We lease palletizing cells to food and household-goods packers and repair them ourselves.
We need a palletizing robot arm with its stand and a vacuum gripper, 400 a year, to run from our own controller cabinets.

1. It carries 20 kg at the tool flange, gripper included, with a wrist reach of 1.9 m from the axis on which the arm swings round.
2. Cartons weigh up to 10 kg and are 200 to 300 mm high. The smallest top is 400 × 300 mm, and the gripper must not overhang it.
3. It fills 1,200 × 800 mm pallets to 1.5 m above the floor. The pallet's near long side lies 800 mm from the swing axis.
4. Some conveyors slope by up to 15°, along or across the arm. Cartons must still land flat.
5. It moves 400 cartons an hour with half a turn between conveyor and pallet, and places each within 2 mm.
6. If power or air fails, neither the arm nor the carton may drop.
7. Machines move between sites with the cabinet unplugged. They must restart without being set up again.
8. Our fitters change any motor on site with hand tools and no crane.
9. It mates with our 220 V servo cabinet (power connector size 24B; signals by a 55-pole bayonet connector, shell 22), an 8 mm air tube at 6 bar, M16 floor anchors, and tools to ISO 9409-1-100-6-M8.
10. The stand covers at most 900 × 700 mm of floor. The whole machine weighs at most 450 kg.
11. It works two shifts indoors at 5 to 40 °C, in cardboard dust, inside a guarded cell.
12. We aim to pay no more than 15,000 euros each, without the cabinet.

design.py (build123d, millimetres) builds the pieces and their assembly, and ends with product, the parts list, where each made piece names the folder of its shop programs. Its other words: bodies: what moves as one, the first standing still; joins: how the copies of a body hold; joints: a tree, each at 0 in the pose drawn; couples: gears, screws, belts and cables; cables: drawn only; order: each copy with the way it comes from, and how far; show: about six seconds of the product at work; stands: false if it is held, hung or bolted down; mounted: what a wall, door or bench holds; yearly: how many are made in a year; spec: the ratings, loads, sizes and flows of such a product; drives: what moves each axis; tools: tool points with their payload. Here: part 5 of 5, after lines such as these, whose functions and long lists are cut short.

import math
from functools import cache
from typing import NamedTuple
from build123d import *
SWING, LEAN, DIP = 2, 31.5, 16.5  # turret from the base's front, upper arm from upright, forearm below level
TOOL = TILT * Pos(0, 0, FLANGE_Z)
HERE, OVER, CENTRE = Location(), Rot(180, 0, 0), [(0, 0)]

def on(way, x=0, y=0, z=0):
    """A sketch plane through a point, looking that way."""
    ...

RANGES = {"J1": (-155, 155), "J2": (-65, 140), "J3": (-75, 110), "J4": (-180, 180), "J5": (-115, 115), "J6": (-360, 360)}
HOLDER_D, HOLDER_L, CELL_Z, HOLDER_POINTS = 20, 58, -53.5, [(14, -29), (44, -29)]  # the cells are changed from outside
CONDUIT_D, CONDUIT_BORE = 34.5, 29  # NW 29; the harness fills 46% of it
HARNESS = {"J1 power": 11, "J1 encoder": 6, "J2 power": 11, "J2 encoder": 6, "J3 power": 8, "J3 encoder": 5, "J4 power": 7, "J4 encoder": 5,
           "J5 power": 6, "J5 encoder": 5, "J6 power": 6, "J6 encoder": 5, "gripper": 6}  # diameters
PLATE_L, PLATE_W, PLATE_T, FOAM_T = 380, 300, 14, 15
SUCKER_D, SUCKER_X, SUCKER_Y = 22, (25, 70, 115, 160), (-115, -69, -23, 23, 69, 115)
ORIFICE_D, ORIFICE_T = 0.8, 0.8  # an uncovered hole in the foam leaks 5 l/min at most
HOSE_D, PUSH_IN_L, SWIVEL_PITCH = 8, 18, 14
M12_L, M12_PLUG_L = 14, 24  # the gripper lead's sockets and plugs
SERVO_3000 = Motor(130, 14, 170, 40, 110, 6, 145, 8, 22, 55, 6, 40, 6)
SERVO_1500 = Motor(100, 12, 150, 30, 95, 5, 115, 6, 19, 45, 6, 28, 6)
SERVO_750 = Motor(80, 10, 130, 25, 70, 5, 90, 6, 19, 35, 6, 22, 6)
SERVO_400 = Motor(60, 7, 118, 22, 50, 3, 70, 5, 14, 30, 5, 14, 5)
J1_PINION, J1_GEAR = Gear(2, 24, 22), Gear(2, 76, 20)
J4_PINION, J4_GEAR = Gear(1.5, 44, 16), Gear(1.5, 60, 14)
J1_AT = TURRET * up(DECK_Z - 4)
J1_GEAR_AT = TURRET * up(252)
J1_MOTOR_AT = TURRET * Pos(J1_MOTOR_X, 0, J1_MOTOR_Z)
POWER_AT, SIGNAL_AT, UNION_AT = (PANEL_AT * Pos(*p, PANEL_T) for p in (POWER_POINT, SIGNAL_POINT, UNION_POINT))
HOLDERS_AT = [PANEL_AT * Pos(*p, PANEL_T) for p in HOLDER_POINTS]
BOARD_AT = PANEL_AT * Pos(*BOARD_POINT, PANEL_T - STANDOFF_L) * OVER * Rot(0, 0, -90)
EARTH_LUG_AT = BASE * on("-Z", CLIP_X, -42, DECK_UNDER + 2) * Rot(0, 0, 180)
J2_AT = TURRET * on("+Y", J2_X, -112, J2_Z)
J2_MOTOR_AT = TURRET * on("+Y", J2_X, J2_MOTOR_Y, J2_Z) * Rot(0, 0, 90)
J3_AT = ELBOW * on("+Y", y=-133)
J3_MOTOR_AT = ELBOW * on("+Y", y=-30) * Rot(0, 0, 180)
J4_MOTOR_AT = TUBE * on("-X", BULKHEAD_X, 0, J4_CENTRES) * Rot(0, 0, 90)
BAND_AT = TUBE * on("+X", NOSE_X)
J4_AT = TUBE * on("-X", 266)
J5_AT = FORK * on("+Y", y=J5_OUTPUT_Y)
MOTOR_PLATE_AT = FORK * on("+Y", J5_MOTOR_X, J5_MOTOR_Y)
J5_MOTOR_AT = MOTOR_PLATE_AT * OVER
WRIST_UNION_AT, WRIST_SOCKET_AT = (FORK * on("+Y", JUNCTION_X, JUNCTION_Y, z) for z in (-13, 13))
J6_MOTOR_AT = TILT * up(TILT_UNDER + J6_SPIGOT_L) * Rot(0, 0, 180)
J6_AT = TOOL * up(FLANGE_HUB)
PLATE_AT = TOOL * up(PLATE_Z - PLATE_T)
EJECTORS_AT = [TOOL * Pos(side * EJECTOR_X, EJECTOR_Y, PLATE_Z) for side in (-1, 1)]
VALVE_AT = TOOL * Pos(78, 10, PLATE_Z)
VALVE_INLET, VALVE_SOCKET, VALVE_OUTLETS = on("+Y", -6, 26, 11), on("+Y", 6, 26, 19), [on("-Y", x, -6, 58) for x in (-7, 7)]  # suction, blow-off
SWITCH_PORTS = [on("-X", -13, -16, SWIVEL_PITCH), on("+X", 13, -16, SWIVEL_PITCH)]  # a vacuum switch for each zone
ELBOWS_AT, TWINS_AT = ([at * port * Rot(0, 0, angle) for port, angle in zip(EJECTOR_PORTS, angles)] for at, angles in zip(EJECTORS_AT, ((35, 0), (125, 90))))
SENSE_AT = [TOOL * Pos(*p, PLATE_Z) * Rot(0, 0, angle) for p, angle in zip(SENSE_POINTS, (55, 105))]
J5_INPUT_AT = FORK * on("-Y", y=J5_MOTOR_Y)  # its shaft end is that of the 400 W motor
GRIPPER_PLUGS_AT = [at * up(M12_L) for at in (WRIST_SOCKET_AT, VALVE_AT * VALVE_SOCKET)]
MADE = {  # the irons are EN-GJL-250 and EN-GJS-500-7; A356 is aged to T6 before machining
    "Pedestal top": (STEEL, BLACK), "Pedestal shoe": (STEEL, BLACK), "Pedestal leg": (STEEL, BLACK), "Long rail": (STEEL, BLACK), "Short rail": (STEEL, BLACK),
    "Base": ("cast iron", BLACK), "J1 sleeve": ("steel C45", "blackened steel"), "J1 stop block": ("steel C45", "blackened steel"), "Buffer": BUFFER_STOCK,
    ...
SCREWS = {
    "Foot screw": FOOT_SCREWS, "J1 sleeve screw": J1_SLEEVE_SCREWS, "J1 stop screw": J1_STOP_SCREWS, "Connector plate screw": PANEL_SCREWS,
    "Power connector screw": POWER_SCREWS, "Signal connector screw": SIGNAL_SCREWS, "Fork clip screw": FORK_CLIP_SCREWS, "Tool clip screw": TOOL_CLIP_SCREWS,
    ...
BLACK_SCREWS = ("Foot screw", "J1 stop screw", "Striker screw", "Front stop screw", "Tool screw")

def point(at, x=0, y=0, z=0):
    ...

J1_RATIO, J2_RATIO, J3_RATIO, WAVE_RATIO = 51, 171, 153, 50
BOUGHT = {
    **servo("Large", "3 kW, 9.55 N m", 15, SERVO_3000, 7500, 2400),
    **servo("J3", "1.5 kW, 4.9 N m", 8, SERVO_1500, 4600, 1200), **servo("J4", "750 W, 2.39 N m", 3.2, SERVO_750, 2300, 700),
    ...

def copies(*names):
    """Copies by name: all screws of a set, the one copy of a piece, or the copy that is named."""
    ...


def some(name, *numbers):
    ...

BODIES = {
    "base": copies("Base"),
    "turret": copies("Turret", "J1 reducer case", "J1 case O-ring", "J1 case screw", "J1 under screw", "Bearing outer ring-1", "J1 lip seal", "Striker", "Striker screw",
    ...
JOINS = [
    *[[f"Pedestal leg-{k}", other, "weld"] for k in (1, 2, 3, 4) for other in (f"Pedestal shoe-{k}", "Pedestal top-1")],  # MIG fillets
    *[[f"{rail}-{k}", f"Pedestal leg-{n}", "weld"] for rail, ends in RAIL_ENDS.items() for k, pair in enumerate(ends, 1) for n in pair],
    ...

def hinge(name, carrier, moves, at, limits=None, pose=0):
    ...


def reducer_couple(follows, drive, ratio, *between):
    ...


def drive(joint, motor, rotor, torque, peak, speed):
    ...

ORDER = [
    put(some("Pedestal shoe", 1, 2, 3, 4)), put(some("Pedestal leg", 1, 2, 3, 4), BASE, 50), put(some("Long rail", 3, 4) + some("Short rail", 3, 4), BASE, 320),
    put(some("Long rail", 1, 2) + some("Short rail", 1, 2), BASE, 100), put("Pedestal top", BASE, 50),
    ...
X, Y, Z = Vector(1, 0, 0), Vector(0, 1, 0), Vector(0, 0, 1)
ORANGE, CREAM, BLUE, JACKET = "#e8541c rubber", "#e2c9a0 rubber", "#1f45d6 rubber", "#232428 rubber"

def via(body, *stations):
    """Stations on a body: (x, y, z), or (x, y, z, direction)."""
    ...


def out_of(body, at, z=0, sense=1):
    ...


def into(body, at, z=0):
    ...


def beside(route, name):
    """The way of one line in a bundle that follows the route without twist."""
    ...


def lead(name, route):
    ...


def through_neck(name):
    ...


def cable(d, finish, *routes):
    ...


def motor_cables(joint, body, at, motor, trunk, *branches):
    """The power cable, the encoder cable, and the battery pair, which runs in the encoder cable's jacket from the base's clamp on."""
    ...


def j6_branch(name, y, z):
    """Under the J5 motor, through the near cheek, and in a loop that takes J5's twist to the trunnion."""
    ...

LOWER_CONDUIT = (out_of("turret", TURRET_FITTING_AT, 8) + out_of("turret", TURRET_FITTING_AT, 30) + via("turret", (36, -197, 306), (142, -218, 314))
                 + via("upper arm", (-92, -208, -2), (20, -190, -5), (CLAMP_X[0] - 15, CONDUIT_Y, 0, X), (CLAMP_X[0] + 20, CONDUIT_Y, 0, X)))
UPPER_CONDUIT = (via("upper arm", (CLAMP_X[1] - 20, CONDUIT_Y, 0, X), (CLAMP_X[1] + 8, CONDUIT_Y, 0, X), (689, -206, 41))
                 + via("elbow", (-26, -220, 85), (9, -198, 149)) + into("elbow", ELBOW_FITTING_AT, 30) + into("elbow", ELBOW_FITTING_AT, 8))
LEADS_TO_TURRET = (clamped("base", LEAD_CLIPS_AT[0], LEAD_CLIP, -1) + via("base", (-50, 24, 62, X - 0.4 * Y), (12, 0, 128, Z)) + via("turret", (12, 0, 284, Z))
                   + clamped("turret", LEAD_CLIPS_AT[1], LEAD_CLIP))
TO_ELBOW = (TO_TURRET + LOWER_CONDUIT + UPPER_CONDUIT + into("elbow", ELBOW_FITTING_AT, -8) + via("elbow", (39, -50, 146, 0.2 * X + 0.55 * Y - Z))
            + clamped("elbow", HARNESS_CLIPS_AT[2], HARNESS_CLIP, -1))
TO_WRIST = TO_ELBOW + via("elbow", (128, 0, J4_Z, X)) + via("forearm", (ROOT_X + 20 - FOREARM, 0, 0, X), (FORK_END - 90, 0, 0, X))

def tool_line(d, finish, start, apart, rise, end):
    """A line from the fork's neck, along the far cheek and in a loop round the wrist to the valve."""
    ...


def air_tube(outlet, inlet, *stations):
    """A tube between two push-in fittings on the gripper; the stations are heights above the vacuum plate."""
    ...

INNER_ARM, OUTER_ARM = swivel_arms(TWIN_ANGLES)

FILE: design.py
CABLES = [
    cable(CONDUIT_D, JACKET, LOWER_CONDUIT), cable(CONDUIT_D, JACKET, UPPER_CONDUIT),
    *motor_cables("J1", "turret", J1_MOTOR_AT, SERVO_3000, LEADS_TO_TURRET, via("turret", (-50, 168, 388)), via("turret", (-30, 150, 410))),
    *motor_cables("J2", "turret", J2_MOTOR_AT, SERVO_3000, LEADS_TO_TURRET, via("turret", (62, 130, 384)), via("turret", (84, 176, 390))),
    *motor_cables("J3", "elbow", J3_MOTOR_AT, SERVO_1500, TO_ELBOW, via("elbow", (122, 20, 96, Y - 0.5 * Z), (62, 48, 69, -X - 0.2 * Z)),
                  via("elbow", (116, 20, 92, Y - 0.5 * Z), (40, 38, 66, -X - 0.2 * Z))),
    *motor_cables("J4", "elbow", J4_MOTOR_AT, SERVO_750, TO_ELBOW, via("elbow", (122, 36, 124, Y + 0.8 * Z), (96, 54, 172)), via("elbow", (118, 32, 128, Y + 0.8 * Z), (100, 60, 182))),
    *motor_cables("J5", "forearm", J5_MOTOR_AT, SERVO_400, TO_WRIST, *[
        via("forearm", (-280, y, -12), (-240, y, 28, 0.15 * X + Z), (-245 + out, y, 90), (-237 + 2 * out, y + 34, 110), (-222 + 2 * out, 54, 72))
        for y, out in ((-12, 0), (-4, 7))]),
    *motor_cables("J6", "tilt body", J6_MOTOR_AT, SERVO_400, TO_WRIST, j6_branch("J6 power", -16, 0), j6_branch("J6 encoder", -9, 6.5)),
    cable(HOSE_D, CREAM, into("base", UNION_AT, -8), into("base", UNION_AT, -PUSH_IN_L), beside(TO_WRIST, "air"), through_neck("air"),
          out_of("forearm", WRIST_UNION_AT, -PUSH_IN_L), out_of("forearm", WRIST_UNION_AT, -8)),
    cable(HARNESS["gripper"], JACKET, lead("gripper", TO_WRIST), out_of("forearm", WRIST_SOCKET_AT, -PUSH_IN_L)),
    tool_line(HOSE_D, CREAM, out_of("forearm", WRIST_UNION_AT, 6) + out_of("forearm", WRIST_UNION_AT, 40), -3, -13,
              into("tool", VALVE_AT * VALVE_INLET, PUSH_IN_L) + into("tool", VALVE_AT * VALVE_INLET, 8)),
    tool_line(HARNESS["gripper"], JACKET, out_of("forearm", GRIPPER_PLUGS_AT[0], M12_PLUG_L), 4, 13, into("tool", GRIPPER_PLUGS_AT[1], M12_PLUG_L)),
    cable(18, "black rubber", via("tilt body", (74, 216, -48, Y + 0.15 * X), (84, 295, -73, Y + 0.2 * X - 0.7 * Z))),  # a wrap binds the loop's two lines
    air_tube(VALVE_AT * VALVE_OUTLETS[0], TWINS_AT[0] * INNER_ARM, (50, -78, 58)), air_tube(VALVE_AT * VALVE_OUTLETS[1], TWINS_AT[1] * INNER_ARM, (93, -71, 64)),
    air_tube(TWINS_AT[0] * OUTER_ARM, ELBOWS_AT[0] * INNER_ARM, (-64, -100, 29, -X)), air_tube(TWINS_AT[1] * OUTER_ARM, ELBOWS_AT[1] * INNER_ARM, (46, -114, 28, -X), (-10, -114, 12)),
    air_tube(SENSE_AT[0] * INNER_ARM, VALVE_AT * SWITCH_PORTS[0], (-60, -6, SWIVEL_PITCH, X)), air_tube(SENSE_AT[1] * INNER_ARM, VALVE_AT * SWITCH_PORTS[1]),
    *[cable(1.6, "red rubber", out_of("base", at * OVER, HOLDER_L), via("base", bend), into("base", BOARD_AT * Pos(-14, v), 45), into("base", BOARD_AT * Pos(-14, v), 8.6))
      for at, bend, v in zip(HOLDERS_AT, ((-200, 0, 57, Y), (-186, -10, 57, Y)), (0.25, -8.75))],  # twin leads of the cells
    cable(4, "#9fb52a rubber", out_of("base", POWER_AT * Pos(49, 0) * OVER, 14), into("base", EARTH_LUG_AT * on("+X", z=3.2), 14))]  # earth


def level(seconds, swing, lean, lift, turn=0, roll=0):
    return {"move": {"J1": swing, "J2": lean, "J3": lift, "J4": roll, "J5": lift - lean, "J6": turn}, "seconds": seconds}


product = {
    "name": "Six-axis palletizing robot, 20 kg at 1.9 m, with pedestal and vacuum gripper",
    "yearly": 400,
    "pieces": {**{name: {"folder": name.lower().replace(" ", "_"), "material": material, "finish": finish} for name, (material, finish) in MADE.items()},
               **{name: {"bought": f"ISO{10642 if s.sunk else 4762} M{s.size}x{s.length}", "finish": "blackened steel" if name in BLACK_SCREWS else "zinc steel"}
                  for name, s in SCREWS.items()}, **BOUGHT},
    "bodies": BODIES,
    "joins": JOINS,
    "joints": [  # each axis's own range; the controller keeps the gripper off the pedestal and the floor
        hinge("J1", "base", "turret", J1_AT, RANGES["J1"], SWING),
        hinge("J2", "turret", "upper arm", J2_AT, RANGES["J2"], LEAN),  # forward from upright
        hinge("J3", "upper arm", "elbow", J3_AT * OVER, RANGES["J3"], LEAN - DIP),  # opening from square
        hinge("J4", "elbow", "forearm", J4_AT * OVER, RANGES["J4"]),
        hinge("J5", "forearm", "tilt body", J5_AT, RANGES["J5"], 90 - DIP),  # down from straight
        hinge("J6", "tilt body", "tool", J6_AT * OVER, RANGES["J6"]),
        hinge("J1 centre gear", "turret", "J1 centre gear", J1_GEAR_AT), hinge("J1 rotor", "turret", "J1 rotor", J1_MOTOR_AT),
        hinge("J2 rotor", "turret", "J2 rotor", J2_MOTOR_AT), hinge("J3 rotor", "elbow", "J3 rotor", J3_MOTOR_AT),
        hinge("J4 gear", "elbow", "J4 gear", BAND_AT), hinge("J4 rotor", "elbow", "J4 rotor", J4_MOTOR_AT * OVER),
        hinge("J5 pulley", "forearm", "J5 pulley", J5_INPUT_AT * OVER), hinge("J5 rotor", "forearm", "J5 rotor", MOTOR_PLATE_AT),
        hinge("J6 rotor", "tilt body", "J6 rotor", J6_MOTOR_AT * OVER)],
    "couples": [
        reducer_couple("J1 centre gear", "J1", J1_RATIO, "J1 reducer input", "J1 reducer carrier"),
        {"follows": "J1 rotor", "drive": "J1 centre gear", "ratio": -J1_GEAR.teeth / J1_PINION.teeth, "between": copies("J1 pinion", "J1 centre gear")},
        reducer_couple("J2 rotor", "J2", J2_RATIO, "J2 input gear", "J2 reducer output"),
        reducer_couple("J3 rotor", "J3", J3_RATIO, "J3 input gear", "J3 reducer output"),
        reducer_couple("J4 gear", "J4", -WAVE_RATIO, "J4 wave generator", "J4 reducer output"),
        {"follows": "J4 rotor", "drive": "J4 gear", "ratio": -J4_GEAR.teeth / J4_PINION.teeth, "between": copies("J4 pinion", "J4 gear")},
        reducer_couple("J5 pulley", "J5", -WAVE_RATIO, "J5 wave generator", "J5 reducer output"),
        {"follows": "J5 rotor", "drive": "J5 pulley", "between": copies("Motor pulley", "Wrist pulley"), "belt": "Belt-1"},
        reducer_couple("J6 rotor", "J6", -WAVE_RATIO, "J6 wave generator", "J6 reducer output")],
    # Rated: the motor's torque x the ratio x 0.85 (cycloidal) or 0.72 (strain wave), less 3% for a spur or belt stage; at most the reducer's rating.
    "drives": [
        drive("J1", "Large motor-1", "Large rotor-1", 1200, 3000, 110), drive("J2", "Large motor-2", "Large rotor-2", 1380, 3700, 140),
        drive("J3", "J3 motor", "J3 rotor", 630, 1900, 134), drive("J4", "J4 motor", "J4 rotor", 110, 330, 273),
        drive("J5", "Wrist motor-1", "Wrist rotor-1", 88, 260, 240), drive("J6", "Wrist motor-2", "Wrist rotor-2", 44, 125, 375)],
    "tools": [{"on": "Tool flange-1", "at": point(TOOL), "payload_kg": 20}],  # the gripper's 7 kg are part of it
    "cables": CABLES,
    "order": ORDER,
    "show": [level(0.6, 0, -25, -10), level(1, -80, 12, -8, turn=90), level(0.7, -80, -28, -10, turn=90, roll=15),
             level(2, 80, -20, -5, turn=-90), level(0.7, 80, 20, 15, turn=-90), level(1, 0, 0, 0)],
    "stands": False,
    "mounted": some("Pedestal shoe", 1, 2, 3, 4),  # by the site's M16 floor anchors, inside a guarded cell
    "spec": {"grams": 230000 + 120000 + 7000,
             "mates": [["Tool flange-1", "PCD 100"]], "loads": [{"on": "Vacuum plate-1", "newtons": 200}],
             "flows": [{"of": "air", "bar": 0.6, "in": point(PLATE_AT, s * SUCKER_X[0], SUCKER_Y[-1], 2 - FOAM_T), "out": point(at, z=4), "bore": ORIFICE_D}
                       for s, at in zip((-1, 1), EJECTORS_AT)]},
}
